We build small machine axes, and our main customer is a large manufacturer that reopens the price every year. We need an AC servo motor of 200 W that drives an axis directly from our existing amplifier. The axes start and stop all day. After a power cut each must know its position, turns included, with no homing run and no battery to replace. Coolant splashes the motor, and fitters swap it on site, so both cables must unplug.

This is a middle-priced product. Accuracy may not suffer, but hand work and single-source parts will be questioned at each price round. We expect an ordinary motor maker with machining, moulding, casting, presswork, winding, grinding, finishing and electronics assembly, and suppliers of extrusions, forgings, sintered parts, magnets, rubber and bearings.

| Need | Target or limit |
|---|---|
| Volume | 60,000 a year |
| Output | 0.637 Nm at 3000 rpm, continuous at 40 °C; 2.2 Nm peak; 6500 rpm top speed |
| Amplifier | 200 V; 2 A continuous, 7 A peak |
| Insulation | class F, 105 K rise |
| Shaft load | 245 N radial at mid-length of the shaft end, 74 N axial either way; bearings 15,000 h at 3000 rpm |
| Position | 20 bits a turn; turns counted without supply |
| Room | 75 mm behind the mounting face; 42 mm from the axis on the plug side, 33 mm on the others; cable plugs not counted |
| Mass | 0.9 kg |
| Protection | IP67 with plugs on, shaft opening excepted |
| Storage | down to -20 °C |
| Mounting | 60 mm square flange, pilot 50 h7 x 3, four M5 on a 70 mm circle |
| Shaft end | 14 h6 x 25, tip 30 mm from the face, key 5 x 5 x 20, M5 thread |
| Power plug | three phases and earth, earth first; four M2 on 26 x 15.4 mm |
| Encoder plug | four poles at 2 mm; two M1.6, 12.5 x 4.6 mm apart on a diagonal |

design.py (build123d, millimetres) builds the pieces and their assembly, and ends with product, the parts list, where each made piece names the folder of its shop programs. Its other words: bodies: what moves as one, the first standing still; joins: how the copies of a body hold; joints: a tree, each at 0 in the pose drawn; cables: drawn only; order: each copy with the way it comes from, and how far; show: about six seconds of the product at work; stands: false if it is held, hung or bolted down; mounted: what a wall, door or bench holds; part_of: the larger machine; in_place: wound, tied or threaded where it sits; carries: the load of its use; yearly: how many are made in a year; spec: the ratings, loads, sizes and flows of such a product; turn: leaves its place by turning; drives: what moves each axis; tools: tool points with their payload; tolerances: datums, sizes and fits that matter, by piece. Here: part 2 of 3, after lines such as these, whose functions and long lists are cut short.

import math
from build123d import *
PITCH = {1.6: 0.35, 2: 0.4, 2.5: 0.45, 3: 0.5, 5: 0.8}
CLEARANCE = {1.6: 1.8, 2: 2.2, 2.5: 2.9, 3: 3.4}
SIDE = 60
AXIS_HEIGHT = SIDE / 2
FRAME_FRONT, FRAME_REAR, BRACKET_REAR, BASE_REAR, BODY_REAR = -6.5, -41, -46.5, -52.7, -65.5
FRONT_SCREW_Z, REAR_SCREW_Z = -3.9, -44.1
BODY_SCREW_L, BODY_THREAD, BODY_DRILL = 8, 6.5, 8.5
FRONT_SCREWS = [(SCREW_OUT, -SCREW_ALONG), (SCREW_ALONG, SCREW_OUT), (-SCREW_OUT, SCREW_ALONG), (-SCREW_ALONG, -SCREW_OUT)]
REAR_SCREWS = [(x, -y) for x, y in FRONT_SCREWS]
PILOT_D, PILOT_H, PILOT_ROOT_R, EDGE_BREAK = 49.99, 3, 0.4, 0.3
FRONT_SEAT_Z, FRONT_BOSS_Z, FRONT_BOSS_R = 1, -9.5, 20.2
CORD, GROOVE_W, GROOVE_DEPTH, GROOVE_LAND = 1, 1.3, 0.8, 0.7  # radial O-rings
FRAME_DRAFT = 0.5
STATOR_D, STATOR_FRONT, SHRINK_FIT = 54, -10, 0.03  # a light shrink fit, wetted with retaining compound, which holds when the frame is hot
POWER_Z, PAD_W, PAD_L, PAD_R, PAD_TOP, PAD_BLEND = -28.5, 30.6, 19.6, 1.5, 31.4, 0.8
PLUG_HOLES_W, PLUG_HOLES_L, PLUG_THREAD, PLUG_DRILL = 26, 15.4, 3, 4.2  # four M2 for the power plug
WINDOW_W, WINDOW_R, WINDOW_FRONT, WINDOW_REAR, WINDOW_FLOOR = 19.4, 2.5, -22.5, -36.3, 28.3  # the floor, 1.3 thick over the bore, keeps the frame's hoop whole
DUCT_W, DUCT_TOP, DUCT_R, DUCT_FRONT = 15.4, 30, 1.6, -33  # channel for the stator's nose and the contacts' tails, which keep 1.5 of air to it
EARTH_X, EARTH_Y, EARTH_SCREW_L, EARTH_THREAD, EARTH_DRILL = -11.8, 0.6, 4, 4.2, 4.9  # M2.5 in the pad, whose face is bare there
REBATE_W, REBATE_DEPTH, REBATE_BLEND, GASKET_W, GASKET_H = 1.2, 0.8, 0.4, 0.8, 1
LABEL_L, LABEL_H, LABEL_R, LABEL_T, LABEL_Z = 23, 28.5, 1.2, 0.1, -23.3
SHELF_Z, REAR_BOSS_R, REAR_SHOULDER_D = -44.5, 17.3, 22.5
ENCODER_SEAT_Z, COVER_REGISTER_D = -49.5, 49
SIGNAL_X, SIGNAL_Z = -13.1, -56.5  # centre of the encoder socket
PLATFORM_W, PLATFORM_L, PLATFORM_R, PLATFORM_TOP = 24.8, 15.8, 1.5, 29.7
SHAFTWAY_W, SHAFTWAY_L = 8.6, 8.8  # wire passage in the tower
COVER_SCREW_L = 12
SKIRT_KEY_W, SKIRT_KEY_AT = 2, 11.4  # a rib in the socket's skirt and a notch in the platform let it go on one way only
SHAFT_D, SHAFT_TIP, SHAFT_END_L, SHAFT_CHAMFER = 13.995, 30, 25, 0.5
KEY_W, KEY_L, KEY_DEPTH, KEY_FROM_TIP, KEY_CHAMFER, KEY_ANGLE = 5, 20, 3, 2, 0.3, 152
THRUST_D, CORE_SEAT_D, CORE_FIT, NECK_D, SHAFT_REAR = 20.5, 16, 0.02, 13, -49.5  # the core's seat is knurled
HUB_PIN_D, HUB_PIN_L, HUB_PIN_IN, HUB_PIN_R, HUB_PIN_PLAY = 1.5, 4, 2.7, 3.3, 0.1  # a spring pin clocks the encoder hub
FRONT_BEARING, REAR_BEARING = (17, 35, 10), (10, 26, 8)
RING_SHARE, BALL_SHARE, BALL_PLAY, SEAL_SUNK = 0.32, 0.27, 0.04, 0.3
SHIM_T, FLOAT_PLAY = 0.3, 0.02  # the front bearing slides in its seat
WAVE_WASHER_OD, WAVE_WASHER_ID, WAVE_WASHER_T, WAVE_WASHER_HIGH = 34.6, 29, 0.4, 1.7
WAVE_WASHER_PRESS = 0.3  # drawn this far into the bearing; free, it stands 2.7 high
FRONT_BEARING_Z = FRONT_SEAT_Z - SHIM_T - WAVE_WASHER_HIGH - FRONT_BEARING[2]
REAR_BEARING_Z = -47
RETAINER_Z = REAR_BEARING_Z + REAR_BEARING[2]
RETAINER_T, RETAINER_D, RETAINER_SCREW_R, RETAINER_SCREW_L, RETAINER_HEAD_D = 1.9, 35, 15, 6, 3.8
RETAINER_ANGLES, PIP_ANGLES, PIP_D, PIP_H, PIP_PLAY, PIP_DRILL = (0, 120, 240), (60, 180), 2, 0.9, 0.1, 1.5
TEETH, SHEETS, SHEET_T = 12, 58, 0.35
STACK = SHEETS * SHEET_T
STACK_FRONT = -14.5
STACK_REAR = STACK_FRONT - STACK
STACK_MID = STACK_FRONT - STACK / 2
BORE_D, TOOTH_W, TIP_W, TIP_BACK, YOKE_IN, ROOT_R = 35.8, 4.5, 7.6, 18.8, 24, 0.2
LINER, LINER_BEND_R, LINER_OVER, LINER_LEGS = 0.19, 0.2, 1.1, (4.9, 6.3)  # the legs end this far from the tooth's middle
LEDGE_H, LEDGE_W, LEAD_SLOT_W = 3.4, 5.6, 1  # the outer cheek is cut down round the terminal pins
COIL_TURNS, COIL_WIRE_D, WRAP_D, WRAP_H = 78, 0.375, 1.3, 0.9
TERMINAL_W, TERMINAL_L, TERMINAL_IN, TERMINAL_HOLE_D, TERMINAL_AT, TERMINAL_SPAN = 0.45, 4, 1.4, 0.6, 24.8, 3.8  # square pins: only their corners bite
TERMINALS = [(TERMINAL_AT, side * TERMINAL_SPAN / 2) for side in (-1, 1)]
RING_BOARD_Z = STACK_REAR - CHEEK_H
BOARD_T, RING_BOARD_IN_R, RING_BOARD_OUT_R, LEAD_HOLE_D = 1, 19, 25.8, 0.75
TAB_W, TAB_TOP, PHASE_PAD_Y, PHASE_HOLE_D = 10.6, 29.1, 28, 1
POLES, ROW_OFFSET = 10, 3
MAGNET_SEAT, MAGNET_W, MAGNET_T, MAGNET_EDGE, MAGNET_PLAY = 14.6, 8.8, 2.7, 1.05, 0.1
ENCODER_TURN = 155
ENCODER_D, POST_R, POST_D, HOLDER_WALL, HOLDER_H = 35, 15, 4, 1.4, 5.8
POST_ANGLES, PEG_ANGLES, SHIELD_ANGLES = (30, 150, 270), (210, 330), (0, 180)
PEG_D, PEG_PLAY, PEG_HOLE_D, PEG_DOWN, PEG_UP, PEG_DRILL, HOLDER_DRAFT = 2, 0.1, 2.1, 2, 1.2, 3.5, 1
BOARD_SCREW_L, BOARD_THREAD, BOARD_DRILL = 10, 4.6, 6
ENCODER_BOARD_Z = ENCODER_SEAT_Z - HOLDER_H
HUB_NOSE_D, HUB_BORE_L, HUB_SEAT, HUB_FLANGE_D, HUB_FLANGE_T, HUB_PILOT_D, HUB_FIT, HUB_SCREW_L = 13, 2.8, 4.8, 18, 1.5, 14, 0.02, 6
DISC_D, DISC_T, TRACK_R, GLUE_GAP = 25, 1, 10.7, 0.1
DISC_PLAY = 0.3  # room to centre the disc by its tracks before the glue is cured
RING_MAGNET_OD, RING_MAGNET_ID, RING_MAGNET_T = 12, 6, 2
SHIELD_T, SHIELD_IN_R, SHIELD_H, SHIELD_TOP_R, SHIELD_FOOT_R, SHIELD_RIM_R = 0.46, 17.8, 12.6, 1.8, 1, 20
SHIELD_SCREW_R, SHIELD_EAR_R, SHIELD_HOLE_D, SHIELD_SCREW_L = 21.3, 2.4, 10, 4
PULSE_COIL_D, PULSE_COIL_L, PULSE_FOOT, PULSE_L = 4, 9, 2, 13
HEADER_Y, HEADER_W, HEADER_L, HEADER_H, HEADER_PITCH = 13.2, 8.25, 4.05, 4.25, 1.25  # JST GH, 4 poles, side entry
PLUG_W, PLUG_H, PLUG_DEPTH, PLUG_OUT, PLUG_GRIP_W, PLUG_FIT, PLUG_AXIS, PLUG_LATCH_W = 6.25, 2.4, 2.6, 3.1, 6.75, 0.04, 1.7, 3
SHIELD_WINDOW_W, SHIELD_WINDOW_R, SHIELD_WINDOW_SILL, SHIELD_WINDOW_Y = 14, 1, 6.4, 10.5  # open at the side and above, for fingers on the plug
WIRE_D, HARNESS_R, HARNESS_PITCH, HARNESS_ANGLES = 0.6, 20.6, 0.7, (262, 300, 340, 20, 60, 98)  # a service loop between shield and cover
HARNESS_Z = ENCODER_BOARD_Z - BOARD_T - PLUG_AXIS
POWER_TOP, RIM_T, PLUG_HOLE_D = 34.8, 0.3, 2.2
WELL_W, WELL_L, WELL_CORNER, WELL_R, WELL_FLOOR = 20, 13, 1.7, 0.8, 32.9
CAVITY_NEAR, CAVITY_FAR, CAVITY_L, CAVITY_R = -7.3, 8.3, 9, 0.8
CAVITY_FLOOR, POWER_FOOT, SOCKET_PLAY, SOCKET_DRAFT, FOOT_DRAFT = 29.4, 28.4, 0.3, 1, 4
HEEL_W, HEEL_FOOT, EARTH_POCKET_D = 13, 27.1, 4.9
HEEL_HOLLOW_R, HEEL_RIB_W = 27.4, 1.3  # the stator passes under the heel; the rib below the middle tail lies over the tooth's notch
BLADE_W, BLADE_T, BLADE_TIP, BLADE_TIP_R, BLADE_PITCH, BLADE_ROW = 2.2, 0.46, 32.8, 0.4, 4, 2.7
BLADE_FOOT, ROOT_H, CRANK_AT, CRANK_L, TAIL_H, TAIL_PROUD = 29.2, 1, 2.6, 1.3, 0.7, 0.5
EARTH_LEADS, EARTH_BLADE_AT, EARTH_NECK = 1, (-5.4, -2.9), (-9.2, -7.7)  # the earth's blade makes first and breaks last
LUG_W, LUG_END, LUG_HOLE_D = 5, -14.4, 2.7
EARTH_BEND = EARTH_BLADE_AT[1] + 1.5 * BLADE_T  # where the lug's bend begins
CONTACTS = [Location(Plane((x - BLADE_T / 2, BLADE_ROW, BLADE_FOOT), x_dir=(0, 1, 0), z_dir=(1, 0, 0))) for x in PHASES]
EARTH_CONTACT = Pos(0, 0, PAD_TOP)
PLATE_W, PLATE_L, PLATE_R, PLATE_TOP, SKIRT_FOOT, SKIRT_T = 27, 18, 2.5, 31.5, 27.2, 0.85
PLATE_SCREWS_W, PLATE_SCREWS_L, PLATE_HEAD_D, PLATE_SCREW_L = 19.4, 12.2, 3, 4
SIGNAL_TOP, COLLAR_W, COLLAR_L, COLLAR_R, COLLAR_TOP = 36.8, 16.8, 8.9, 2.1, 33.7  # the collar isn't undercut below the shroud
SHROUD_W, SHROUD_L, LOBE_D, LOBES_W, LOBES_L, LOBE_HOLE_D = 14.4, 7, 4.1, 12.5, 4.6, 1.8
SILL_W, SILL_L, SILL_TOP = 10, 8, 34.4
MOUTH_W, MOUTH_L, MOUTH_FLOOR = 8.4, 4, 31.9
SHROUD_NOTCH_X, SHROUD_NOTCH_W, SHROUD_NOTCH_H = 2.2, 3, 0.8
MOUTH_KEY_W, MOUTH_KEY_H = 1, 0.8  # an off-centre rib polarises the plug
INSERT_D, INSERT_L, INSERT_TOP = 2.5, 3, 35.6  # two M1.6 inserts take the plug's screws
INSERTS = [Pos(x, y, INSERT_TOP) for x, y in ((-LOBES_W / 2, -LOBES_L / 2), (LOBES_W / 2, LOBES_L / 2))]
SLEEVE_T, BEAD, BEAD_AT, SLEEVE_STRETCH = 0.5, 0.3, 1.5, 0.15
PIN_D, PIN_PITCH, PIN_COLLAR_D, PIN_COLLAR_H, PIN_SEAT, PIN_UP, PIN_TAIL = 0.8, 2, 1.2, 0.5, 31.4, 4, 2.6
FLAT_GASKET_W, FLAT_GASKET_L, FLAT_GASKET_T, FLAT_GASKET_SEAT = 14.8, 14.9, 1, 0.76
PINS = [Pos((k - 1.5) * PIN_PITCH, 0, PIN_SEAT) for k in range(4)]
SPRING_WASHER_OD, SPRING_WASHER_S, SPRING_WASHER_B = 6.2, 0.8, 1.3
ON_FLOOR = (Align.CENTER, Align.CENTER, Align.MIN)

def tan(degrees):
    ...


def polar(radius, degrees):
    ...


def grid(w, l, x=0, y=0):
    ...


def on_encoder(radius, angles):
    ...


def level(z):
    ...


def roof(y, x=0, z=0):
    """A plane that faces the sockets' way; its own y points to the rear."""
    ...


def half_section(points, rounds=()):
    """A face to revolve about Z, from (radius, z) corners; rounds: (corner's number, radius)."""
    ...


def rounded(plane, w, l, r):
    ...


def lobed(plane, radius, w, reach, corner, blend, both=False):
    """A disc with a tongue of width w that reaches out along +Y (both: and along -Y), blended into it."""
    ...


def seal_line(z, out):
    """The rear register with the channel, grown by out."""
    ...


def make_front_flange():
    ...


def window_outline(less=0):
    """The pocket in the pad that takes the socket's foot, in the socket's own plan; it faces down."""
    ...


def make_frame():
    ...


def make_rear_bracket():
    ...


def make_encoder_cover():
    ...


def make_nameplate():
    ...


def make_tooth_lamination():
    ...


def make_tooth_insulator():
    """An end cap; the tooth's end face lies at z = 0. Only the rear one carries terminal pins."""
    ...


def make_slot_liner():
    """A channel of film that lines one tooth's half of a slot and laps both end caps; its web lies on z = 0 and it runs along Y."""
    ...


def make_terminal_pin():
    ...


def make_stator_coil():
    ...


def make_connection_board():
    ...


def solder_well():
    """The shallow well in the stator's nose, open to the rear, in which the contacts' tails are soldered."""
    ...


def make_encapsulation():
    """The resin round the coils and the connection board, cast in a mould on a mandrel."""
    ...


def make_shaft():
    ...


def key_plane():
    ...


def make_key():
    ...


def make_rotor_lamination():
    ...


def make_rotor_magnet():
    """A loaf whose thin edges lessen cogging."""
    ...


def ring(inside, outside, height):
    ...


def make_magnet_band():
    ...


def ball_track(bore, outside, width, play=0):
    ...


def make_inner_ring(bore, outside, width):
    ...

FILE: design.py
def make_outer_ring(bore, outside, width):
    lip, race = (bore + RING_SHARE * (outside - bore)) / 2 + BALL_PLAY, (outside - RING_SHARE * (outside - bore)) / 2
    with BuildPart() as outer:
        revolve(half_section([(lip, SEAL_SUNK), (race, SEAL_SUNK), (race, 0), (outside / 2, 0), (outside / 2, width), (race, width), (race, width - SEAL_SUNK), (lip, width - SEAL_SUNK)]), Axis.Z)
        add(ball_track(bore, outside, width))
    return outer.part


def make_wave_washer():
    wave, turns = (WAVE_WASHER_HIGH + WAVE_WASHER_PRESS - WAVE_WASHER_T) / 2, range(0, 360, 10)
    rims = [Edge.make_spline([(*polar(d / 2, a), wave + polar(wave, 3 * a)[0]) for a in turns], periodic=True) for d in (WAVE_WASHER_ID, WAVE_WASHER_OD)]
    with BuildPart() as washer:
        extrude(Face.make_surface_from_curves(*rims), amount=WAVE_WASHER_T, dir=(0, 0, 1))
    return washer.part


def make_bearing_shim():
    return ring(WAVE_WASHER_ID, WAVE_WASHER_OD, SHIM_T)


def retainer_outline():
    with BuildSketch() as outline:
        Circle(RETAINER_D / 2)
        Circle(REAR_SHOULDER_D / 2, mode=Mode.SUBTRACT)
    return outline.sketch


def make_bearing_retainer():
    """Two half-sheared pips locate and clock it on the bracket's boss."""
    pips = [polar(RETAINER_SCREW_R, a) for a in PIP_ANGLES]
    with BuildPart() as retainer:
        extrude(retainer_outline(), amount=RETAINER_T)
        with Locations(*[(*polar(RETAINER_SCREW_R, a), RETAINER_T) for a in RETAINER_ANGLES]):
            CounterSinkHole(CLEARANCE[2] / 2, RETAINER_HEAD_D / 2, counter_sink_angle=90)
        for z, mode in ((-PIP_H, Mode.ADD), (RETAINER_T - PIP_H, Mode.SUBTRACT)):
            with Locations(*[(x, y, z) for x, y in pips]):
                Cylinder(PIP_D / 2, PIP_H, align=ON_FLOOR, mode=mode)
    return retainer.part


# ---------------------------------------------------------------- encoder; Z points to the rear

def make_encoder_hub():
    """Its nose, at z = 0, clamps the rear bearing's inner ring."""
    bore, nose, flange, pilot, c = REAR_BEARING[0] / 2, HUB_NOSE_D / 2, HUB_FLANGE_D / 2, HUB_PILOT_D / 2, EDGE_BREAK
    pocket, hole, top = RING_MAGNET_OD / 2 + GLUE_GAP, CLEARANCE[3] / 2, HUB_SEAT + RING_MAGNET_T
    with BuildPart() as hub:
        revolve(half_section([(bore + c, 0), (nose, 0), (nose, HUB_SEAT - HUB_FLANGE_T), (flange, HUB_SEAT - HUB_FLANGE_T), (flange, HUB_SEAT), (pilot, HUB_SEAT), (pilot, top - c),
                              (pilot - c, top), (pocket, top), (pocket, HUB_SEAT), (hole, HUB_SEAT), (hole, HUB_BORE_L), (bore, HUB_BORE_L), (bore, c)]), Axis.Z)
        with Locations((-HUB_PIN_R, 0)):
            Hole((HUB_PIN_D + HUB_PIN_PLAY) / 2)
    return hub.part


def make_code_disc():
    return ring(HUB_PILOT_D + DISC_PLAY, DISC_D, DISC_T)


def make_counter_magnet():
    with BuildPart() as magnet:
        add(ring(RING_MAGNET_ID, RING_MAGNET_OD, RING_MAGNET_T))
        fillet(magnet.edges().filter_by(GeomType.CIRCLE), 0.2)
    return magnet.part


def make_board_holder():
    posts, pegs = [polar(POST_R, a) for a in POST_ANGLES], [polar(POST_R, a) for a in PEG_ANGLES]
    lean, out_r = HOLDER_H * tan(HOLDER_DRAFT), ENCODER_D / 2
    with BuildPart() as holder:
        revolve(half_section([(out_r - HOLDER_WALL - lean, 0), (out_r, 0), (out_r - lean, HOLDER_H), (out_r - HOLDER_WALL, HOLDER_H)]), Axis.Z)
        with Locations(*posts):
            Cone(POST_D / 2 + lean, POST_D / 2, HOLDER_H, align=ON_FLOOR)
            Cone(CLEARANCE[2] / 2, CLEARANCE[2] / 2 + lean, HOLDER_H, align=ON_FLOOR, mode=Mode.SUBTRACT)
        # pegs locate and clock the holder on the bracket, and the board on the holder
        peg, post = (PEG_D - PEG_PLAY) / 2, PEG_D / 2 + 0.5
        pegged_post = revolve(half_section([(0, -PEG_DOWN), (peg - EDGE_BREAK, -PEG_DOWN), (peg, EDGE_BREAK - PEG_DOWN), (peg, 0), (post + lean, 0), (post, HOLDER_H), (peg, HOLDER_H),
                                            (peg, HOLDER_H + PEG_UP - EDGE_BREAK), (peg - EDGE_BREAK, HOLDER_H + PEG_UP), (0, HOLDER_H + PEG_UP)]), Axis.Z, mode=Mode.PRIVATE)
        with Locations(*pegs):
            add(pegged_post)
    return holder.part


def make_encoder_board():
    with BuildPart() as board:
        Cylinder(ENCODER_D / 2, BOARD_T, align=ON_FLOOR)
        with Locations(*[polar(POST_R, a) for a in POST_ANGLES]):
            Hole(CLEARANCE[2] / 2)
        with Locations(*[polar(POST_R, a) for a in PEG_ANGLES]):
            Hole(PEG_HOLE_D / 2)
    return board.part


def make_pulse_coil():
    """A coil on a bistable core wire between two soldered feet."""
    with BuildPart() as coil:
        with Locations((0, 0, PULSE_COIL_D / 2 + 0.1)):
            Cylinder(PULSE_COIL_D / 2, PULSE_COIL_L, rotation=(0, 90, 0))
        with GridLocations(PULSE_L - PULSE_FOOT, 1, 2, 1):
            Box(PULSE_FOOT, PULSE_COIL_D, PULSE_COIL_D - 0.8, align=ON_FLOOR)
    return coil.part


def make_board_header():
    """Its mouth faces +Y; the slot for the plug's latch keys it."""
    with BuildPart() as header:
        Box(HEADER_W, HEADER_L, HEADER_H, align=ON_FLOOR)
        with Locations((0, HEADER_L / 2, PLUG_AXIS)):
            Box(PLUG_W - PLUG_FIT, 2 * PLUG_DEPTH, PLUG_H + PLUG_FIT, mode=Mode.SUBTRACT)
            Box(PLUG_LATCH_W + 0.2, 2 * PLUG_DEPTH, PLUG_H / 2 + 0.9, align=ON_FLOOR, mode=Mode.SUBTRACT)
    return header.part


def make_harness_plug():
    with BuildPart() as plug:
        Box(PLUG_W, PLUG_DEPTH, PLUG_H, align=(Align.CENTER, Align.MAX, Align.CENTER))
        Box(PLUG_GRIP_W, PLUG_OUT, PLUG_H + 0.4, align=(Align.CENTER, Align.MIN, Align.CENTER))
        Box(PLUG_LATCH_W, PLUG_DEPTH, PLUG_H / 2 + 0.8, align=(Align.CENTER, Align.MAX, Align.MIN))
        Box(PLUG_LATCH_W, PLUG_OUT, HEADER_H - PLUG_AXIS, align=(Align.CENTER, Align.MIN, Align.MIN))
    return plug.part


def shield_outline():
    with BuildSketch() as outline:
        add(lobed(Plane.XY, SHIELD_RIM_R, 2 * SHIELD_EAR_R, SHIELD_SCREW_R + SHIELD_EAR_R, SHIELD_EAR_R, 1, both=True), rotation=90)
    return outline.sketch


def shield_skin(out, rim):
    """All that lies under the shield's inner face (out = 0) or its outer face, as far as radius rim."""
    r, top = SHIELD_IN_R + out, SHIELD_H - SHIELD_T + out
    return half_section([(0, -SHIELD_H), (rim, -SHIELD_H), (rim, out), (r, out), (r, top), (0, top)], [(3, SHIELD_FOOT_R + SHIELD_T - out), (4, SHIELD_TOP_R + out)])


def make_magnetic_shield():
    with BuildPart() as shield:
        revolve(shield_skin(SHIELD_T, SIDE / 2), Axis.Z)
        revolve(shield_skin(0, SIDE / 2 + 1), Axis.Z, mode=Mode.SUBTRACT)
        extrude(shield_outline(), amount=SHIELD_H + 1, mode=Mode.INTERSECT)
        Hole(SHIELD_HOLE_D / 2)
        with Locations(*[polar(SHIELD_SCREW_R, a) for a in SHIELD_ANGLES]):
            Hole(CLEARANCE[2] / 2)
        for side in (1, -1):
            plane = Plane((0, side * SHIELD_WINDOW_Y, SHIELD_WINDOW_SILL + SHIELD_H / 2), x_dir=(1, 0, 0), z_dir=(0, side, 0))
            extrude(rounded(plane, SHIELD_WINDOW_W, SHIELD_H, SHIELD_WINDOW_R), amount=SIDE / 2, mode=Mode.SUBTRACT)
    return shield.part


# ---------------------------------------------------------------- sockets: z is the height over the axis, +Y points to the rear

def well_outline(z):
    with BuildSketch(level(z)) as outline:
        Rectangle(WELL_W, WELL_L)
        chamfer(outline.vertices(), WELL_CORNER)
        fillet(outline.vertices(), WELL_R)
    return outline.sketch


def make_power_socket():
    """Moulded over its four contacts."""
    top, heel_front, heel_rear = POWER_TOP - RIM_T, POWER_Z - DUCT_FRONT + SOCKET_PLAY, POWER_Z - WINDOW_REAR - SOCKET_PLAY / 2
    with BuildSketch(Plane.XZ) as hollow:
        Circle(HEEL_HOLLOW_R)
        Rectangle(HEEL_RIB_W, SIDE, mode=Mode.SUBTRACT)
    with BuildPart() as socket:
        extrude(rounded(level(PAD_TOP), PAD_W, PAD_L, PAD_R), amount=top - PAD_TOP, taper=SOCKET_DRAFT)
        # the foot, and the heel in which the tails crank down behind the core
        extrude(window_outline(SOCKET_PLAY), amount=PAD_TOP - POWER_FOOT, taper=FOOT_DRAFT)
        extrude(rounded(Plane((0, (heel_front + heel_rear) / 2, PAD_TOP)), HEEL_W, heel_rear - heel_front, 0.5), amount=HEEL_FOOT - PAD_TOP, taper=SOCKET_DRAFT)
        extrude(hollow.sketch, amount=PAD_L, both=True, mode=Mode.SUBTRACT)
        extrude(well_outline(top), amount=WELL_FLOOR - top, taper=SOCKET_DRAFT, mode=Mode.SUBTRACT)
        extrude(rounded(Plane(((CAVITY_NEAR + CAVITY_FAR) / 2, 0, WELL_FLOOR)), CAVITY_FAR - CAVITY_NEAR, CAVITY_L, CAVITY_R), amount=CAVITY_FLOOR - WELL_FLOOR, taper=SOCKET_DRAFT, mode=Mode.SUBTRACT)
        with Locations(*[(x, y, top) for x, y in grid(PLUG_HOLES_W, PLUG_HOLES_L)]):
            Cone(PLUG_HOLE_D / 2, PLUG_HOLE_D / 2 + 0.05, top - PAD_TOP, align=(Align.CENTER, Align.CENTER, Align.MAX), mode=Mode.SUBTRACT)
        # the earth screw's pocket lies under the rim
        with Locations((EARTH_X, EARTH_Y, PAD_TOP)):
            Cone(EARTH_POCKET_D / 2, EARTH_POCKET_D / 2 + 0.05, top - PAD_TOP, align=ON_FLOOR, mode=Mode.SUBTRACT)
        add(power_contacts(), mode=Mode.SUBTRACT)
    return socket.part


def rim_outline():
    less = 2 * (POWER_TOP - RIM_T - PAD_TOP) * tan(SOCKET_DRAFT)
    with BuildSketch() as outline:
        RectangleRounded(PAD_W - less, PAD_L - less, PAD_R)
        add(well_outline(0), mode=Mode.SUBTRACT)
        with Locations(*grid(PLUG_HOLES_W, PLUG_HOLES_L)):
            Circle(PLUG_HOLE_D / 2, mode=Mode.SUBTRACT)
    return outline.sketch


def make_socket_rim():
    """The metal face on which the plug's seal and shell bear."""
    with BuildPart() as rim:
        extrude(rim_outline(), amount=RIM_T)
    return rim.part


def contact_outline():
    """The blade stands on y = 0; the tail runs along +X, and cranks down to the connection board."""
    w, tip, low = BLADE_W / 2, BLADE_TIP - BLADE_FOOT, PHASE_PAD_Y - TAIL_H / 2 - BLADE_FOOT
    end = POWER_Z - BLADE_ROW - RING_BOARD_Z + BOARD_T + TAIL_PROUD
    crank = [(CRANK_AT, 0), (CRANK_AT + CRANK_L, low), (CRANK_AT + CRANK_L + 0.4, low + TAIL_H), (CRANK_AT + 0.2, ROOT_H), (w, ROOT_H)]
    with BuildSketch() as outline:
        Polygon((-w, 0), *crank[:2], (end, low), (end, low + TAIL_H), *crank[2:], (w, tip), (-w, tip), align=None)
        fillet(outline.vertices().group_by(Axis.Y)[-1], BLADE_TIP_R)
        for x, y in [(-w, 0), *crank, (end, low), (end, low + TAIL_H)]:
            fillet(outline.vertices().sort_by_distance((x, y, 0))[0], 0.25)
    return outline.sketch


def make_power_contact():
    with BuildPart() as contact:
        extrude(contact_outline(), amount=BLADE_T)
    return contact.part


def earth_lug():
    """The part of the earth contact that lies flat on the frame's pad, up to its bend."""
    near, far = EARTH_NECK
    with BuildSketch() as outline:
        with Locations(((LUG_END + far) / 2, EARTH_Y)):
            RectangleRounded(far - LUG_END, LUG_W, 0.6)
        with Locations((near, EARTH_BEND)):
            Rectangle(far - near, 2, align=Align.MIN)
        with Locations((EARTH_X, EARTH_Y)):
            Circle(LUG_HOLE_D / 2, mode=Mode.SUBTRACT)
    return outline.sketch


def earth_blade():
    """The part of the earth contact that stands on edge; y = 0 is the pad's face."""
    (near, far), middle, w = EARTH_NECK, EARTH_BLADE_AT[0], BLADE_W / 2
    foot, root, tip = BLADE_FOOT - PAD_TOP, BLADE_FOOT + ROOT_H - PAD_TOP, BLADE_TIP + EARTH_LEADS - PAD_TOP
    with BuildSketch() as outline:
        Polygon((near, foot), (middle + w, foot), (middle + w, tip), (middle - w, tip), (middle - w, root), (far, root), (far, -BLADE_T), (near, -BLADE_T), align=None)
        fillet([v for v in outline.vertices() if abs(v.Y + BLADE_T) > 1e-6], BLADE_TIP_R)
    return outline.sketch


def make_earth_contact():
    near, far = EARTH_NECK
    with BuildPart() as contact:
        extrude(earth_lug(), amount=BLADE_T)
        extrude(Plane.XZ.offset(BLADE_T - EARTH_BEND) * earth_blade(), amount=BLADE_T)
        with BuildSketch(Plane((near, EARTH_BEND, -BLADE_T), x_dir=(0, 1, 0), z_dir=(1, 0, 0))):
            Circle(2 * BLADE_T)
            Circle(BLADE_T, mode=Mode.SUBTRACT)
            Rectangle(1, 1, align=(Align.MAX, Align.MIN), mode=Mode.INTERSECT)
        extrude(amount=far - near)
    return contact.part


def power_contacts():
    contact = make_power_contact()
    return [*[place * contact for place in CONTACTS], EARTH_CONTACT * make_earth_contact()]


def make_lead_potting():
    """Resin that fills the solder well, poured while the frame stands on its front face."""
    socket, contact = Location(roof(0, 0, POWER_Z)), make_power_contact()
    with BuildPart() as potting:
        add(solder_well())
        add([socket * place * contact for place in CONTACTS], mode=Mode.SUBTRACT)
    return potting.part

def make_encoder_socket():
    """Moulded over its four pins and two inserts."""
    with BuildSketch(level(SIGNAL_TOP)) as mouth:
        RectangleRounded(MOUTH_W, MOUTH_L, 0.6)
        with Locations((-PIN_PITCH, MOUTH_L / 2)):
            RectangleRounded(MOUTH_KEY_W, 2 * MOUTH_KEY_H, 0.3, mode=Mode.SUBTRACT)
    with BuildPart() as socket:
        extrude(rounded(level(SKIRT_FOOT), PLATE_W, PLATE_L, PLATE_R), amount=PLATE_TOP - SKIRT_FOOT, taper=SOCKET_DRAFT)
        fillet(socket.faces().sort_by(Axis.Z)[-1].edges(), 0.3)
        # the skirt slips over the cover's platform; the gasket lies in a recess
        extrude(rounded(level(SKIRT_FOOT), PLATE_W - 2 * SKIRT_T, PLATE_L - 2 * SKIRT_T, PLATE_R - SKIRT_T), amount=PLATFORM_TOP - SKIRT_FOOT, taper=SOCKET_DRAFT, mode=Mode.SUBTRACT)
        rib_l = PLATE_W / 2 - SKIRT_T / 2 - SKIRT_KEY_AT
        extrude(rounded(Plane((-SKIRT_KEY_AT - rib_l / 2, 0, PLATFORM_TOP)), rib_l, SKIRT_KEY_W, 0.3), amount=SKIRT_FOOT - PLATFORM_TOP, taper=SOCKET_DRAFT)
        extrude(rounded(level(PLATFORM_TOP), FLAT_GASKET_W + 0.8, FLAT_GASKET_L + 0.2, 1.5), amount=FLAT_GASKET_SEAT, taper=SOCKET_DRAFT, mode=Mode.SUBTRACT)
        # collar for the plug's seal, and the shroud with its four lobes, sills, keyed mouth and notch
        extrude(rounded(level(PLATE_TOP), COLLAR_W, COLLAR_L, COLLAR_R), amount=COLLAR_TOP - PLATE_TOP)
        shroud_h = SIGNAL_TOP - COLLAR_TOP
        extrude(rounded(level(COLLAR_TOP), SHROUD_W, SHROUD_L, LOBE_D / 2), amount=shroud_h, taper=SOCKET_DRAFT)
        with Locations(*[(x, y, COLLAR_TOP) for x, y in grid(LOBES_W, LOBES_L)]):
            Cone(LOBE_D / 2, LOBE_D / 2 - shroud_h * tan(SOCKET_DRAFT), shroud_h, align=ON_FLOOR)
        with Locations((0, 0, COLLAR_TOP)):
            Box(SILL_W, SILL_L, SILL_TOP - COLLAR_TOP, align=ON_FLOOR)
        extrude(mouth.sketch, amount=MOUTH_FLOOR - SIGNAL_TOP, taper=SOCKET_DRAFT, mode=Mode.SUBTRACT)
        with Locations((SHROUD_NOTCH_X, 0, SIGNAL_TOP)):
            Box(SHROUD_NOTCH_W, SHROUD_L, SHROUD_NOTCH_H, align=(Align.CENTER, Align.MIN, Align.MAX), mode=Mode.SUBTRACT)
        # a hole in each lobe; two of them lead to the inserts
        with Locations(*[(x, y, SIGNAL_TOP) for x, y in grid(LOBES_W, LOBES_L)]):
            Cone(LOBE_HOLE_D / 2 - 0.07, LOBE_HOLE_D / 2, SIGNAL_TOP - INSERT_TOP + INSERT_L, align=(Align.CENTER, Align.CENTER, Align.MAX), mode=Mode.SUBTRACT)
        with Locations(*INSERTS):
            Cylinder(INSERT_D / 2, INSERT_L, align=(Align.CENTER, Align.CENTER, Align.MAX), mode=Mode.SUBTRACT)
        add(signal_pins(), mode=Mode.SUBTRACT)
        with Locations(*[(x, y, PLATE_TOP) for x, y in grid(PLATE_SCREWS_W, PLATE_SCREWS_L)]):
            CounterSinkHole(CLEARANCE[1.6] / 2, PLATE_HEAD_D / 2, counter_sink_angle=90)
    return socket.part


def make_plug_insert():
    with BuildPart() as insert:
        Cylinder(INSERT_D / 2, INSERT_L, align=(Align.CENTER, Align.CENTER, Align.MAX))
        Hole(1.6 / 2)
    return insert.part


def pin_outline():
    """(radius, z) corners from the tail to the tip; the collar's face lies at z = 0."""
    r, collar = PIN_D / 2, PIN_COLLAR_D / 2
    return [(0, -PIN_COLLAR_H - PIN_TAIL), (r, -PIN_COLLAR_H - PIN_TAIL), (r, -PIN_COLLAR_H), (collar, -PIN_COLLAR_H), (collar, 0), (r, 0), (r, PIN_UP - 0.5), (r - 0.2, PIN_UP), (0, PIN_UP)]


def make_signal_pin():
    with BuildPart() as pin:
        revolve(half_section(pin_outline()), Axis.Z)
    return pin.part


def signal_pins():
    pin = make_signal_pin()
    return [place * pin for place in PINS]


# ---------------------------------------------------------------- seals, drawn before they are squeezed

def make_plug_seal():
    """A sleeve round the encoder socket's collar, with a bead on which the plug's hood seals."""
    out = lambda z, more: rounded(level(z), COLLAR_W + 2 * more, COLLAR_L + 2 * more, COLLAR_R + more)
    with BuildPart() as bead:
        extrude(out(BEAD_AT, SLEEVE_T + BEAD), amount=BEAD + 0.05, both=True)
        fillet(bead.edges().filter_by(Plane.XY), BEAD)
    with BuildPart() as seal:
        extrude(out(0, SLEEVE_T), amount=COLLAR_TOP - PLATE_TOP)
        add(bead.part)
        extrude(out(0, -SLEEVE_STRETCH), amount=COLLAR_TOP - PLATE_TOP, mode=Mode.SUBTRACT)
    return seal.part


def flat_gasket_outline():
    with BuildSketch() as outline:
        RectangleRounded(FLAT_GASKET_W, FLAT_GASKET_L, 1.5)
        RectangleRounded(SHAFTWAY_W, SHAFTWAY_L, 1.5, mode=Mode.SUBTRACT)
    return outline.sketch


def make_socket_gasket():
    with BuildPart() as gasket:
        extrude(flat_gasket_outline(), amount=FLAT_GASKET_T)
    return gasket.part


def make_frame_gasket():
    with BuildPart() as gasket:
        extrude(seal_line(0, (REBATE_W + GASKET_W) / 2), amount=GASKET_H)
        extrude(seal_line(0, (REBATE_W - GASKET_W) / 2), amount=GASKET_H, mode=Mode.SUBTRACT)
        fillet(gasket.edges().filter_by(Plane.XY), GASKET_W / 2 - 0.1)
    return gasket.part


def make_o_ring(register):
    with BuildPart() as seal:
        Torus(register / 2 - CORD / 2, CORD / 2)
    return seal.part


# ---------------------------------------------------------------- fasteners

def make_socket_screw(size, length, head_d, head_h, key, dome=0.3):
    with BuildPart() as screw:
        tip = PITCH[size] * 0.7
        revolve(half_section([(0, -length), (size / 2 - tip, -length), (size / 2, tip - length), (size / 2, 0), (head_d / 2, 0), (head_d / 2, head_h), (0, head_h)], [(5, dome)]), Axis.Z)
        with BuildSketch(level(head_h)):
            RegularPolygon(key / 2, 6, major_radius=False)
        extrude(amount=-0.55 * head_h, mode=Mode.SUBTRACT)
    return screw.part


def cross_recess(z, span):
    with BuildPart() as recess:
        with BuildSketch(level(z)):
            Rectangle(span, span / 4)
            Rectangle(span / 4, span)
        extrude(amount=-span / 2)
        with Locations((0, 0, z)):
            Cone(span / 8, span / 2, span / 2, align=(Align.CENTER, Align.CENTER, Align.MAX), mode=Mode.INTERSECT)
    return recess.part


def make_pan_screw(size, length, head_d, head_h):
    with BuildPart() as screw:
        tip = PITCH[size] * 0.7
        revolve(half_section([(0, -length), (size / 2 - tip, -length), (size / 2, tip - length), (size / 2, 0), (head_d / 2, 0), (head_d / 2, head_h), (0, head_h)], [(5, 0.55 * head_h)]), Axis.Z)
        add(cross_recess(head_h, size), mode=Mode.SUBTRACT)
    return screw.part


def make_countersunk_screw(size, length, head_d):
    with BuildPart() as screw:
        tip = PITCH[size] * 0.6
        revolve(half_section([(0, -length), (size / 2 - tip, -length), (size / 2, tip - length), (size / 2, (size - head_d) / 2), (head_d / 2, 0), (0, 0)]), Axis.Z)
        add(cross_recess(0, size), mode=Mode.SUBTRACT)
    return screw.part


def make_spring_washer():
    with BuildPart() as washer:
        add(ring(SPRING_WASHER_OD - 2 * SPRING_WASHER_B, SPRING_WASHER_OD, SPRING_WASHER_S))
        with Locations(Location((SPRING_WASHER_OD / 2, 0, SPRING_WASHER_S / 2), (30, 0, 0))):
            Box(SPRING_WASHER_OD / 2, 0.25, 4 * SPRING_WASHER_S, mode=Mode.SUBTRACT)
    return washer.part


def make_hub_pin():
    with BuildPart() as pin:
        Cylinder(HUB_PIN_D / 2, HUB_PIN_L, align=ON_FLOOR)
        chamfer(pin.edges().filter_by(GeomType.CIRCLE), 0.15)
        Hole(HUB_PIN_D / 2 - 0.3)
        Box(0.18, HUB_PIN_D, HUB_PIN_L, align=(Align.CENTER, Align.MIN, Align.MIN), mode=Mode.SUBTRACT)
    return pin.part


# ---------------------------------------------------------------- places

MOTOR = Location(Plane((0, 0, AXIS_HEIGHT), x_dir=(0, 1, 0), z_dir=(1, 0, 0)))
ROTOR = MOTOR * Rot(0, 0, KEY_ANGLE)
ENCODER = MOTOR * Rot(0, 0, ENCODER_TURN)
REARWARD = Rot(0, 180, 0)
POWER = MOTOR * Location(roof(0, 0, POWER_Z))
SIGNAL = MOTOR * Location(roof(0, SIGNAL_X, SIGNAL_Z))
BOARD_TOP = ENCODER * Pos(0, 0, ENCODER_BOARD_Z - BOARD_T) * REARWARD
HUB = ROTOR * Pos(0, 0, REAR_BEARING_Z) * REARWARD
TOOTH_PLACES = [MOTOR * Rot(0, 0, 360 / TEETH * k) for k in range(TEETH)]
CAP_ENDS = (Pos(0, 0, STACK_FRONT), Pos(0, 0, STACK_REAR) * Rot(180, 0, 0))
LINER_SIDES = [Location(Plane(((TIP_BACK + YOKE_IN) / 2, side * TOOTH_W / 2, STACK_MID), x_dir=(1, 0, 0), z_dir=(0, side, 0))) for side in (1, -1)]
ROW_PLACES = [ROTOR * Rot(0, 0, ROW_OFFSET * row) * Pos(0, 0, STACK_REAR + STACK / 2 * row) for row in range(2)]
ROW_WAYS = (Pos(), Pos(0, 0, SHEET_T) * Rot(180, 0, 0))  # the front stack is turned over
PLUG = BOARD_TOP * Pos(0, HEADER_Y + HEADER_L / 2, PLUG_AXIS)
PIN_PLACES = [SIGNAL * place for place in PINS]
LABEL = MOTOR * Location(Plane((-SIDE / 2 + (LABEL_Z - FRAME_REAR) * tan(FRAME_DRAFT), 0, LABEL_Z), x_dir=(tan(FRAME_DRAFT), 0, 1), z_dir=(-1, 0, tan(FRAME_DRAFT))))

if __name__ == "__main__":
    tooth_sheet, rotor_sheet, insulator, coil, magnet = make_tooth_lamination(), make_rotor_lamination(), make_tooth_insulator(), make_stator_coil(), make_rotor_magnet()
    liner, terminal, insert = make_slot_liner(), make_terminal_pin(), make_plug_insert()
    contact, pin, lock_washer = make_power_contact(), make_signal_pin(), make_spring_washer()
    body_screw, cover_screw = make_socket_screw(3, BODY_SCREW_L, 5.5, 3, 2.5), make_pan_screw(3, COVER_SCREW_L, 5.6, 2.4)
    board_screw, shield_screw = make_pan_screw(2, BOARD_SCREW_L, 4, 1.6), make_pan_screw(2, SHIELD_SCREW_L, 4, 1.6)
    retainer_screw, plate_screw = make_countersunk_screw(2, RETAINER_SCREW_L, RETAINER_HEAD_D), make_countersunk_screw(1.6, PLATE_SCREW_L, PLATE_HEAD_D)
    groove_middle = GROOVE_LAND + GROOVE_W / 2
    assembly = Compound(children=[
        MOTOR * make_frame(),  # Frame-1
        MOTOR * make_front_flange(),  # Front flange-1
        MOTOR * make_rear_bracket(),  # Rear bracket-1
        MOTOR * make_encoder_cover(),  # Encoder cover-1
        LABEL * make_nameplate(),  # Nameplate-1
        *[MOTOR * Pos(x, y, FRONT_SCREW_Z) * body_screw for x, y in FRONT_SCREWS],  # Body screw
        *[MOTOR * Pos(x, y, REAR_SCREW_Z) * REARWARD * body_screw for x, y in REAR_SCREWS],  # Body screw
        *[MOTOR * Pos(x, y, BASE_REAR) * REARWARD * lock_washer for x, y in FRONT_SCREWS],  # Lock washer
        *[MOTOR * Pos(x, y, BASE_REAR - SPRING_WASHER_S) * REARWARD * cover_screw for x, y in FRONT_SCREWS],  # Cover screw
        MOTOR * Pos(0, 0, FRAME_FRONT - groove_middle) * make_o_ring(STATOR_D),  # Flange O-ring-1
        MOTOR * Pos(0, 0, BRACKET_REAR - groove_middle) * make_o_ring(COVER_REGISTER_D),  # Cover O-ring-1
        MOTOR * Pos(0, 0, FRAME_REAR + REBATE_DEPTH - GASKET_H) * make_frame_gasket(),  # Frame gasket-1
        *[tooth * Pos(0, 0, STACK_REAR + SHEET_T * i) * tooth_sheet for tooth in TOOTH_PLACES for i in range(SHEETS)],  # Tooth lamination
        *[tooth * end * insulator for tooth in TOOTH_PLACES for end in CAP_ENDS],  # Tooth insulator
        *[tooth * side * liner for tooth in TOOTH_PLACES for side in LINER_SIDES],  # Slot liner
        *[tooth * CAP_ENDS[1] * Pos(x, y, LEDGE_H - TERMINAL_IN) * terminal for tooth in TOOTH_PLACES for x, y in TERMINALS],  # Terminal pin
        *[tooth * Pos(0, 0, STACK_MID) * coil for tooth in TOOTH_PLACES],  # Stator coil
        MOTOR * Pos(0, 0, RING_BOARD_Z - BOARD_T) * make_connection_board(),  # Connection board-1
        MOTOR * make_encapsulation(),  # Stator encapsulation-1
        ROTOR * make_shaft(),  # Shaft-1
        ROTOR * Location(key_plane()) * make_key(),  # Key-1
        *[row * Pos(0, 0, SHEET_T * i) * way * rotor_sheet for row, way in zip(ROW_PLACES, ROW_WAYS) for i in range(SHEETS // 2)],  # Rotor lamination
        *[row * Rot(0, 0, 360 / POLES * k) * Pos(MAGNET_SEAT, 0, 0) * magnet for row in ROW_PLACES for k in range(POLES)],  # Rotor magnet
        ROW_PLACES[0] * make_magnet_band(),  # Magnet band-1
        MOTOR * Pos(0, 0, FRONT_BEARING_Z) * make_inner_ring(*FRONT_BEARING),  # Front bearing inner ring-1
        MOTOR * Pos(0, 0, FRONT_BEARING_Z) * make_outer_ring(*FRONT_BEARING),  # Front bearing outer ring-1
        MOTOR * Pos(0, 0, REAR_BEARING_Z) * make_inner_ring(*REAR_BEARING),  # Rear bearing inner ring-1
        MOTOR * Pos(0, 0, REAR_BEARING_Z) * make_outer_ring(*REAR_BEARING),  # Rear bearing outer ring-1
        MOTOR * Pos(0, 0, FRONT_SEAT_Z - SHIM_T) * make_bearing_shim(),  # Bearing shim-1
        MOTOR * Pos(0, 0, FRONT_SEAT_Z - SHIM_T - WAVE_WASHER_HIGH - WAVE_WASHER_PRESS) * make_wave_washer(),  # Wave washer-1
        ENCODER * Pos(0, 0, RETAINER_Z) * make_bearing_retainer(),  # Bearing retainer-1
        *[MOTOR * Pos(x, y, RETAINER_Z + RETAINER_T) * retainer_screw for x, y in on_encoder(RETAINER_SCREW_R, RETAINER_ANGLES)],  # Retainer screw
        ROTOR * Pos(HUB_PIN_R, 0, SHAFT_REAR + HUB_PIN_IN - HUB_PIN_L) * make_hub_pin(),  # Hub pin-1
        HUB * make_encoder_hub(),  # Encoder hub-1
        HUB * Pos(0, 0, HUB_SEAT) * make_code_disc(),  # Code disc-1
        HUB * Pos(0, 0, HUB_SEAT) * make_counter_magnet(),  # Counter magnet-1
        HUB * Pos(0, 0, HUB_SEAT) * make_socket_screw(3, HUB_SCREW_L, 5.7, 1.65, 2, 1.4),  # Hub screw-1
        ENCODER * Pos(0, 0, ENCODER_SEAT_Z) * REARWARD * make_board_holder(),  # Board holder-1
        BOARD_TOP * Pos(0, 0, -BOARD_T) * make_encoder_board(),  # Encoder board-1
        *[BOARD_TOP * Pos(*polar(POST_R, a)) * board_screw for a in POST_ANGLES],  # Board screw
        BOARD_TOP * make_pulse_coil(),  # Pulse coil-1
        BOARD_TOP * Pos(0, HEADER_Y) * make_board_header(),  # Board header-1
        PLUG * make_harness_plug(),  # Harness plug-1
        ENCODER * Pos(0, 0, ENCODER_SEAT_Z) * REARWARD * make_magnetic_shield(),  # Magnetic shield-1
        *[MOTOR * Pos(x, y, ENCODER_SEAT_Z - SHIELD_T) * REARWARD * shield_screw for x, y in on_encoder(SHIELD_SCREW_R, SHIELD_ANGLES)],  # Shield screw
        POWER * make_power_socket(),  # Power socket-1
        POWER * Pos(0, 0, POWER_TOP - RIM_T) * make_socket_rim(),  # Socket rim-1
        *[POWER * place * contact for place in CONTACTS],  # Power contact
        MOTOR * make_lead_potting(),  # Lead potting-1
        POWER * EARTH_CONTACT * make_earth_contact(),  # Earth contact-1
        POWER * Pos(EARTH_X, EARTH_Y, PAD_TOP + BLADE_T) * make_socket_screw(2.5, EARTH_SCREW_L, 4.7, 1.4, 1.5, 1.3),  # Earth screw-1
        SIGNAL * make_encoder_socket(),  # Encoder socket-1
        *[place * pin for place in PIN_PLACES],  # Signal pin
        *[SIGNAL * place * insert for place in INSERTS],  # Plug insert
        SIGNAL * Pos(0, 0, PLATFORM_TOP) * make_socket_gasket(),  # Socket gasket-1
        SIGNAL * Pos(0, 0, PLATE_TOP) * make_plug_seal(),  # Plug seal-1
        *[SIGNAL * Pos(x, y, PLATE_TOP) * plate_screw for x, y in grid(PLATE_SCREWS_W, PLATE_SCREWS_L)],  # Socket screw
    ])

# ---------------------------------------------------------------- product


def made(folder, material, finish):
    return {"folder": folder, "material": material, "finish": finish}


def bought(name, material, finish, grams, **more):
    return {"bought": name, "material": material, "finish": finish, "grams": grams, **more}


def copies(name, first, last=None):
    return [f"{name}-{k}" for k in (range(first, last + 1) if last else range(1, first + 1))]


def band(d, z, size, **more):
    """The tolerance of a diameter about the axis, at station z."""
    return {"at": [0, -d / 2, z], "size": size, **more}


def lead(d, finish, *points):
    """A wire through places whose z axes give its direction."""
    return {"d": d, "finish": finish, "through": [["stator", list(place.position), list(place.z_axis.direction)] for place in points]}


def heading(frame, point, way):
    return frame * Location(Plane(point, z_dir=way))


def harness_wire(k, colour):
    """From the plug the long way round the shield, then up the tower to its pin: 100 mm, so that the cover can be held well off."""
    z, x = HARNESS_Z + (k - 1.5) * HARNESS_PITCH, SIGNAL_X + (k - 1.5) * PIN_PITCH
    return lead(WIRE_D, colour, heading(PLUG, ((1.5 - k) * HEADER_PITCH, PLUG_OUT, 0), (0, 1, 0)),
                *[heading(MOTOR, (*polar(HARNESS_R, a), z), (*polar(1, a + 90), 0)) for a in HARNESS_ANGLES],
                heading(MOTOR, (x + 2.4, HARNESS_R - 1.8, z), (-1, 0, 0)), heading(MOTOR, (x, HARNESS_R + 0.8, z), (0, 1, 0)),
                heading(PIN_PLACES[k], (0, 0, -PIN_COLLAR_H - PIN_TAIL), (0, 0, 1)))


def put(names, way=None, travel=None):
    step = {"put": [names] if isinstance(names, str) else names}
    return {**step, "from": way, "travel": travel} if way else step


FRONT, REAR, ABOVE, NEAR = [1, 0, 0], [-1, 0, 0], [0, 0, 1], [0, -1, 0]
TOOTH_SHEETS = [copies("Tooth lamination", k * SHEETS + 1, (k + 1) * SHEETS) for k in range(TEETH)]
ROTOR_SHEETS = copies("Rotor lamination", SHEETS)
MAGNETS = copies("Rotor magnet", 2 * POLES)
MAGNET_WAYS = [list((row * Rot(0, 0, 360 / POLES * k)).x_axis.direction) for row in ROW_PLACES for k in range(POLES)]
POWER_CONTACTS = [*copies("Power contact", 3), "Earth contact-1"]
SIGNAL_INSERTS = [*copies("Signal pin", 4), *copies("Plug insert", 2)]
LINER_WAYS = [list((tooth * side).z_axis.direction) for tooth in TOOTH_PLACES for side in LINER_SIDES]
SOCKET_SWING, SOCKET_SLIDE, SOCKET_PIVOT = 9, 5, -45  # the power socket comes down tilted, slides its tails under the hump, and is laid flat
RUN_TRUE = 0.02  # the zone for the axis of a bore that is cut in one chucking with its register
BEARING_NAMES = [f"{end} bearing {part} ring" for end in ("Front", "Rear") for part in ("inner", "outer")]

product = {
    "name": "AC servo motor, 200 W, 60 mm flange",
    "yearly": 60000,
    "pieces": {
        "Frame": made("frame", "aluminium A380", "#15171f paint"),
        "Front flange": made("front_flange", "aluminium A380", "aluminium"),
        "Rear bracket": made("rear_bracket", "aluminium A380", "aluminium"),
        "Encoder cover": made("encoder_cover", "aluminium A380", "#15171f paint"),
        "Nameplate": made("nameplate", "PET", "white plastic"),
        "Tooth lamination": made("tooth_lamination", "electrical steel M270-35A", "steel"),
        "Tooth insulator": made("tooth_insulator", "PPS-GF40", "#d9cfb0 plastic"),
        "Slot liner": bought(f"slot insulation film, PEN {LINER}, class F, from the reel", "polyester film", "white plastic", 0.07),  # the winder creases and cuts it as it lines each tooth
        "Terminal pin": bought(f"square bobbin pin {TERMINAL_W} x {TERMINAL_L}, tinned phosphor bronze", "phosphor bronze", "tinned", 0.007),
        "Stator coil": bought(f"enamelled copper wire {COIL_WIRE_D}, grade 2, class H, {COIL_TURNS} turns, 0.79 ohm", "copper", "copper", 5.1),
        "Connection board": made("connection_board", "FR4", "green plastic"),
        "Stator encapsulation": bought("filled epoxy casting resin, class F", "epoxy", "#3a3a3c plastic", 14.5),
        "Lead potting": bought("self-levelling epoxy potting resin, class F", "epoxy", "#3a3a3c plastic", 0.035),
        "Shaft": made("shaft", "steel C45", "bright steel"),
        "Key": bought("parallel key DIN6885 A 5 x 5 x 20, steel C45", "steel C45", "blackened steel", 3.71),
        "Rotor lamination": made("rotor_lamination", "electrical steel M270-35A", "steel"),
        "Rotor magnet": bought("loaf magnet 8.8 x 2.7 x 10.15, NdFeB N48UH, 180 C", "neodymium magnet", "nickel", 1.46),
        "Magnet band": bought("resin-impregnated glass banding tape 0.2", "glass fibre", "#c9b56a plastic", 0.8),
        **{name: {"bought": "BEARING 6003" if name.startswith("Front") else "BEARING 6000"} for name in BEARING_NAMES},  # both sealed, with C3 clearance
        "Wave washer": bought("wave spring washer for a 35 mm bearing seat, 34.6 x 29 x 0.4, free height 2.7, 45 N at 1.7", "spring steel", "bright steel", 0.878, flexible=True),
        "Bearing shim": bought("bearing shim ring 29 x 34.6 x 0.3", "steel strip, cold rolled", "steel", 0.66),
        "Bearing retainer": made("bearing_retainer", "steel DC01", "zinc steel"),
        "Encoder hub": made("encoder_hub", "aluminium 6061-T6", "aluminium"),
        "Hub pin": bought(f"slotted spring pin ISO 8752 {HUB_PIN_D} x {HUB_PIN_L}", "spring steel", "oiled spring steel", 0.033, flexible=True),
        "Code disc": bought("reflective code disc 25 x 14.3 x 1, chrome on glass, 256 lines and absolute track", "glass", "chrome", 0.83),
        "Counter magnet": bought("ring magnet 12 x 6 x 2, magnetised across, neodymium N35SH, 150 C", "neodymium magnet", "nickel", 1.27),
        "Board holder": made("board_holder", "PPS-GF40", "black plastic"),
        "Encoder board": made("encoder_board", "FR4", "green plastic"),
        "Pulse coil": bought("Wiegand pulse sensor, surface mount, 13 x 4", "copper", "copper", 0.8),
        "Board header": bought("JST SM04B-GHS-TB header, 4 poles, 105 C", "PA6", "#e8e0c8 plastic", 0.17),
        "Harness plug": bought("JST GHR-04V-S latching plug, 4 poles, 105 C", "PBT", "white plastic", 0.13),
        "Magnetic shield": made("magnetic_shield", "steel DC01", "nickel"),
        "Power socket": made("power_socket", "PBT-GF30 V0", "#15171f plastic"),
        "Socket rim": made("socket_rim", "stainless steel 304", "stainless steel"),
        "Power contact": made("power_contact", "brass C260", "tinned"),
        "Earth contact": made("earth_contact", "brass C260", "tinned"),
        "Plug insert": bought(f"knurled moulding-in insert M1.6, {INSERT_D} x {INSERT_L}", "brass", "brass", 0.07,
                              threads=[{"male": False, "d": 1.6, "pitch": PITCH[1.6], "from": [0, 0, 0], "to": [0, 0, -INSERT_L]}]),
        "Encoder socket": made("encoder_socket", "PBT-GF30 V0", "#15171f plastic"),
        "Signal pin": made("signal_pin", "brass C260", "gold"),
        "Frame gasket": made("frame_gasket", "rubber NBR", "black rubber"),
        "Socket gasket": made("socket_gasket", "rubber NBR", "black rubber"),
        "Plug seal": made("plug_seal", "silicone", "black rubber"),
        "Flange O-ring": {"bought": f"ORING {STATOR_D - 2 * CORD}x{CORD}"},
        "Cover O-ring": {"bought": f"ORING {COVER_REGISTER_D - 2 * CORD}x{CORD}"},
        "Lock washer": bought("spring lock washer M3, DIN 127 B, 3.1 x 6.2 x 0.8", "spring steel", "blackened steel", 0.114),
        "Body screw": {"bought": f"ISO4762 M3x{BODY_SCREW_L}", "finish": "blackened steel"},
        "Cover screw": {"bought": f"ISO7045 M3x{COVER_SCREW_L}", "finish": "blackened steel"},
        "Retainer screw": bought(f"countersunk cross-recess screw ISO 7046 M2 x {RETAINER_SCREW_L}", "steel", "zinc steel", 0.17,
                                 threads=[{"male": True, "d": 2, "pitch": PITCH[2], "from": [0, 0, -0.9], "to": [0, 0, -RETAINER_SCREW_L]}]),
        "Hub screw": {"bought": f"ISO7380 M3x{HUB_SCREW_L}", "finish": "stainless steel"},
        "Board screw": {"bought": f"ISO7045 M2x{BOARD_SCREW_L}"},
        "Shield screw": {"bought": f"ISO7045 M2x{SHIELD_SCREW_L}"},
        "Earth screw": {"bought": f"ISO7380 M2.5x{EARTH_SCREW_L}", "finish": "zinc steel"},
        "Socket screw": bought(f"countersunk cross-recess screw ISO 7046 M1.6 x {PLATE_SCREW_L}", "steel", "nickel", 0.07,
                               threads=[{"male": True, "d": 1.6, "pitch": PITCH[1.6], "from": [0, 0, -0.7], "to": [0, 0, -PLATE_SCREW_L]}]),
    },
    "bodies": {
        "stator": ["Frame-1"],
        "rotor": ["Shaft-1", "Key-1", *ROTOR_SHEETS, *MAGNETS, "Magnet band-1", "Front bearing inner ring-1", "Rear bearing inner ring-1",
                  "Hub pin-1", "Encoder hub-1", "Code disc-1", "Counter magnet-1", "Hub screw-1"],
    },
    "joins": [
        # self-bonding varnish holds the sheets of each stack together
        *[[a, b, "glue"] for stack in (*TOOTH_SHEETS, ROTOR_SHEETS) for a, b in zip(stack, stack[1:])],
        *[[f"Stator coil-{k + 1}", f"Tooth insulator-{2 * k + end}", "tie"] for k in range(TEETH) for end in (1, 2)],
        *[[f"Stator coil-{k // 2 + 1}", liner, "tie"] for k, liner in enumerate(copies("Slot liner", 2 * TEETH))],
        *[[pin, other, how] for k, pin in enumerate(copies("Terminal pin", 2 * TEETH))
          for other, how in ((f"Tooth insulator-{k // 2 * 2 + 2}", "press"), (f"Stator coil-{k // 2 + 1}", "solder"), ("Connection board-1", "solder"))],
        *[["Stator encapsulation-1", part, "glue"] for part in (*copies("Stator coil", TEETH), *[stack[0] for stack in TOOTH_SHEETS], "Connection board-1")],
        ["Stator encapsulation-1", "Frame-1", "press"],
        [TOOTH_SHEETS[0][0], "Frame-1", "glue"],
        *[[sheet, "Shaft-1", "press"] for sheet in ROTOR_SHEETS],
        # each magnet is bonded to all the sheets under it, and the band is wound wet over all the magnets
        *[[magnet, ROTOR_SHEETS[k // POLES * SHEETS // 2 + SHEETS // 4], "glue"] for k, magnet in enumerate(MAGNETS)],
        ["Magnet band-1", MAGNETS[0], "tie"],
        ["Key-1", "Shaft-1", "press"],
        ["Front bearing inner ring-1", "Shaft-1", "press"],
        ["Rear bearing inner ring-1", "Shaft-1", "press"],
        ["Hub pin-1", "Shaft-1", "press"],
        ["Code disc-1", "Encoder hub-1", "glue"],
        ["Counter magnet-1", "Encoder hub-1", "glue"],
        ["Pulse coil-1", "Encoder board-1", "solder"],
        ["Board header-1", "Encoder board-1", "solder"],
        ["Harness plug-1", "Board header-1", "press"],
        *[["Power socket-1", contact, "overmould"] for contact in POWER_CONTACTS],
        *[[contact, "Connection board-1", "solder"] for contact in copies("Power contact", 3)],
        ["Socket rim-1", "Power socket-1", "glue"],
        ["Power socket-1", "Frame-1", "glue"],
        *[["Lead potting-1", part, "glue"] for part in ("Stator encapsulation-1", "Connection board-1")],
        *[["Encoder socket-1", insert, "overmould"] for insert in SIGNAL_INSERTS],
        ["Plug seal-1", "Encoder socket-1", "press"],  # stretched over the collar; the cable's plug squeezes its bead
        ["Nameplate-1", "Frame-1", "glue"],
    ],
    "joints": [{"name": "shaft", "type": "hinge", "on": "stator", "moves": "rotor", "at": [0, 0, AXIS_HEIGHT], "axis": FRONT}],
    # With warm magnets 312 turns a phase give 0.637 N m at the shaft at 1.65 A and 2.2 N m within 6.1 A; cold, they raise 175 V at 6500 rpm.
    "drives": [{"joint": "shaft", "by": ["Stator coil-1", "Rotor magnet-1"], "rated": 0.637, "peak": 2.2, "speed": 6500 * 6, "brake": False}],
    "tools": [{"on": "Shaft-1", "at": [SHAFT_TIP - SHAFT_END_L / 2, 0, AXIS_HEIGHT], "payload_kg": 25}],
    # Rails, both from the amplifier, which also holds the fuses, the overload protection and the stop circuit:
    #   U, V, W: 200 V, 1.65 A rated, 6.1 A peak; power contacts 1 to 3, whose tails are soldered in the connection board, terminal pins, four coils a phase, star point
    #   protective earth: earth contact, screwed to the frame under the socket's rim; bare joint faces to flange, bracket and cover
    #   5 V, 0.1 A and its return: signal pins 1 and 2, harness, encoder board, whose regulator gives 3.3 V to the logic; without it, the pulse coil feeds the turn counter
    #   RS-485 pair: line driver on the encoder board, harness, signal pins 3 and 4
    "cables": [harness_wire(k, colour) for k, colour in enumerate(("red plastic", "black plastic", "brown plastic", "blue plastic"))],
    "order": [
        # The dies count the sheets and bond them in a heated choke, so that twelve tooth stacks and two rotor stacks reach the line
        {"group": "stator", "steps": [
            *[step for k, stack in enumerate(TOOTH_SHEETS) for step in (
                {"group": f"tooth {k + 1}", "steps": [
                    put(stack[0]), *[put(sheet, FRONT, 2) for sheet in stack[1:]],
                    put(f"Tooth insulator-{2 * k + 1}", FRONT, 5), put(f"Tooth insulator-{2 * k + 2}", REAR, 5),
                    put(copies("Terminal pin", 2 * k + 1, 2 * k + 2), REAR, 5),
                    *[put(f"Slot liner-{i + 1}", LINER_WAYS[i], 6) for i in (2 * k, 2 * k + 1)],
                    {"put": [f"Stator coil-{k + 1}"], "in_place": "wound"}]},
                put(f"@tooth {k + 1}", FRONT if k else None, 35))],
            put("Connection board-1", REAR, 5),
            {"put": ["Stator encapsulation-1"], "in_place": "poured"}]},
        put("Frame-1"),

        # both sockets are moulded over their contacts and inserts
        {"group": "power socket", "steps": [put(POWER_CONTACTS), put("Power socket-1", ABOVE, 8)]},
        {**put("@power socket"), "turn": {"at": [SOCKET_PIVOT, 0, AXIS_HEIGHT + PAD_TOP - 1], "axis": NEAR, "angle": SOCKET_SWING},
         "path": [[SOCKET_SLIDE, 0, SOCKET_SLIDE * tan(SOCKET_SWING)], [0, 0, 10]]},
        put("Earth screw-1", ABOVE, 8),
        put("Socket rim-1", ABOVE, 3),
        put("@stator", REAR, 40),  # into the frame at 120 C; the tails come through the board and are soldered in the open well
        {"put": ["Lead potting-1"], "in_place": "poured"},
        {"group": "flange", "steps": [put("Front flange-1"), put("Flange O-ring-1", REAR, 5), put("Bearing shim-1", REAR, 14), put("Wave washer-1", REAR, 14)]},
        put("@flange", FRONT, 10),
        put(copies("Body screw", 4), FRONT, 16),
        put("Frame gasket-1", REAR, 5),  # laid in its rebate while the motor stands on its flange
        {"group": "rotor core", "steps": [put(ROTOR_SHEETS[0]), *[put(sheet, FRONT, 2) for sheet in ROTOR_SHEETS[1:]]]},
        {"group": "bracket", "steps": [
            put("Rear bracket-1"), put(["Rear bearing inner ring-1", "Rear bearing outer ring-1"], FRONT, 12),
            put("Bearing retainer-1", FRONT, 5), put(copies("Retainer screw", 3), FRONT, 10), put("Cover O-ring-1", REAR, 5)]},
        {"group": "rotor", "steps": [
            put("Shaft-1"), put("@rotor core", REAR, 40),
            *[put(magnet, way, 5) for magnet, way in zip(MAGNETS, MAGNET_WAYS)],
            {"put": ["Magnet band-1"], "in_place": "wound"},
            put(["Front bearing inner ring-1", "Front bearing outer ring-1"], FRONT, 45),
            put("Hub pin-1", REAR, 5),
            put("@bracket", REAR, 20)]},  # pressed on by the bearing's inner ring, through the bracket's opening
        put("@rotor", REAR, 75),
        put(copies("Body screw", 5, 8), REAR, 16),
        {"group": "hub", "steps": [put("Encoder hub-1"), put("Counter magnet-1", REAR, 5)]},
        put("@hub", REAR, 6),
        put("Hub screw-1", REAR, 12),
        put("Code disc-1", REAR, 5),  # the shaft is turned under a camera, and the disc is nudged until its tracks run true within 0.005; then its glue is cured by light
        put("Board holder-1", REAR, 10),
        {"group": "board", "steps": [put("Encoder board-1"), put(["Pulse coil-1", "Board header-1"], REAR, 5)]},
        put("@board", REAR, 5),
        put(copies("Board screw", 3), REAR, 18),
        put("Magnetic shield-1", REAR, 15),
        # The shaft is then driven, and the encoder stores what is left of the disc's run-out and its zero against the rotor's poles and the turn counter.
        put(copies("Shield screw", 2), REAR, 20),
        {"group": "encoder socket", "steps": [put(SIGNAL_INSERTS), put("Encoder socket-1", ABOVE, 10), put("Plug seal-1", ABOVE, 8)]},
        {"group": "cover", "steps": [put("Encoder cover-1"), put("Socket gasket-1", ABOVE, 8), put("@encoder socket", ABOVE, 10), put(copies("Socket screw", 4), ABOVE, 12)]},
        put("Harness plug-1", list(PLUG.y_axis.direction), 6),  # it hangs from the cover, and is pushed home in the shield's open cut-out
        put("@cover", REAR, 20),  # turned into place as it comes up, which winds the harness snug round the shield
        # the cover screws are bought with their washers captive
        *[{"group": f"cover screw {k}", "steps": [put(f"Cover screw-{k}"), put(f"Lock washer-{k}", FRONT, 14)]} for k in range(1, 5)],
        *[put(f"@cover screw {k}", REAR, 28) for k in range(1, 5)],
        put("Nameplate-1", NEAR, 5),
        put("Key-1", list(ROTOR.x_axis.direction), 30),
    ],
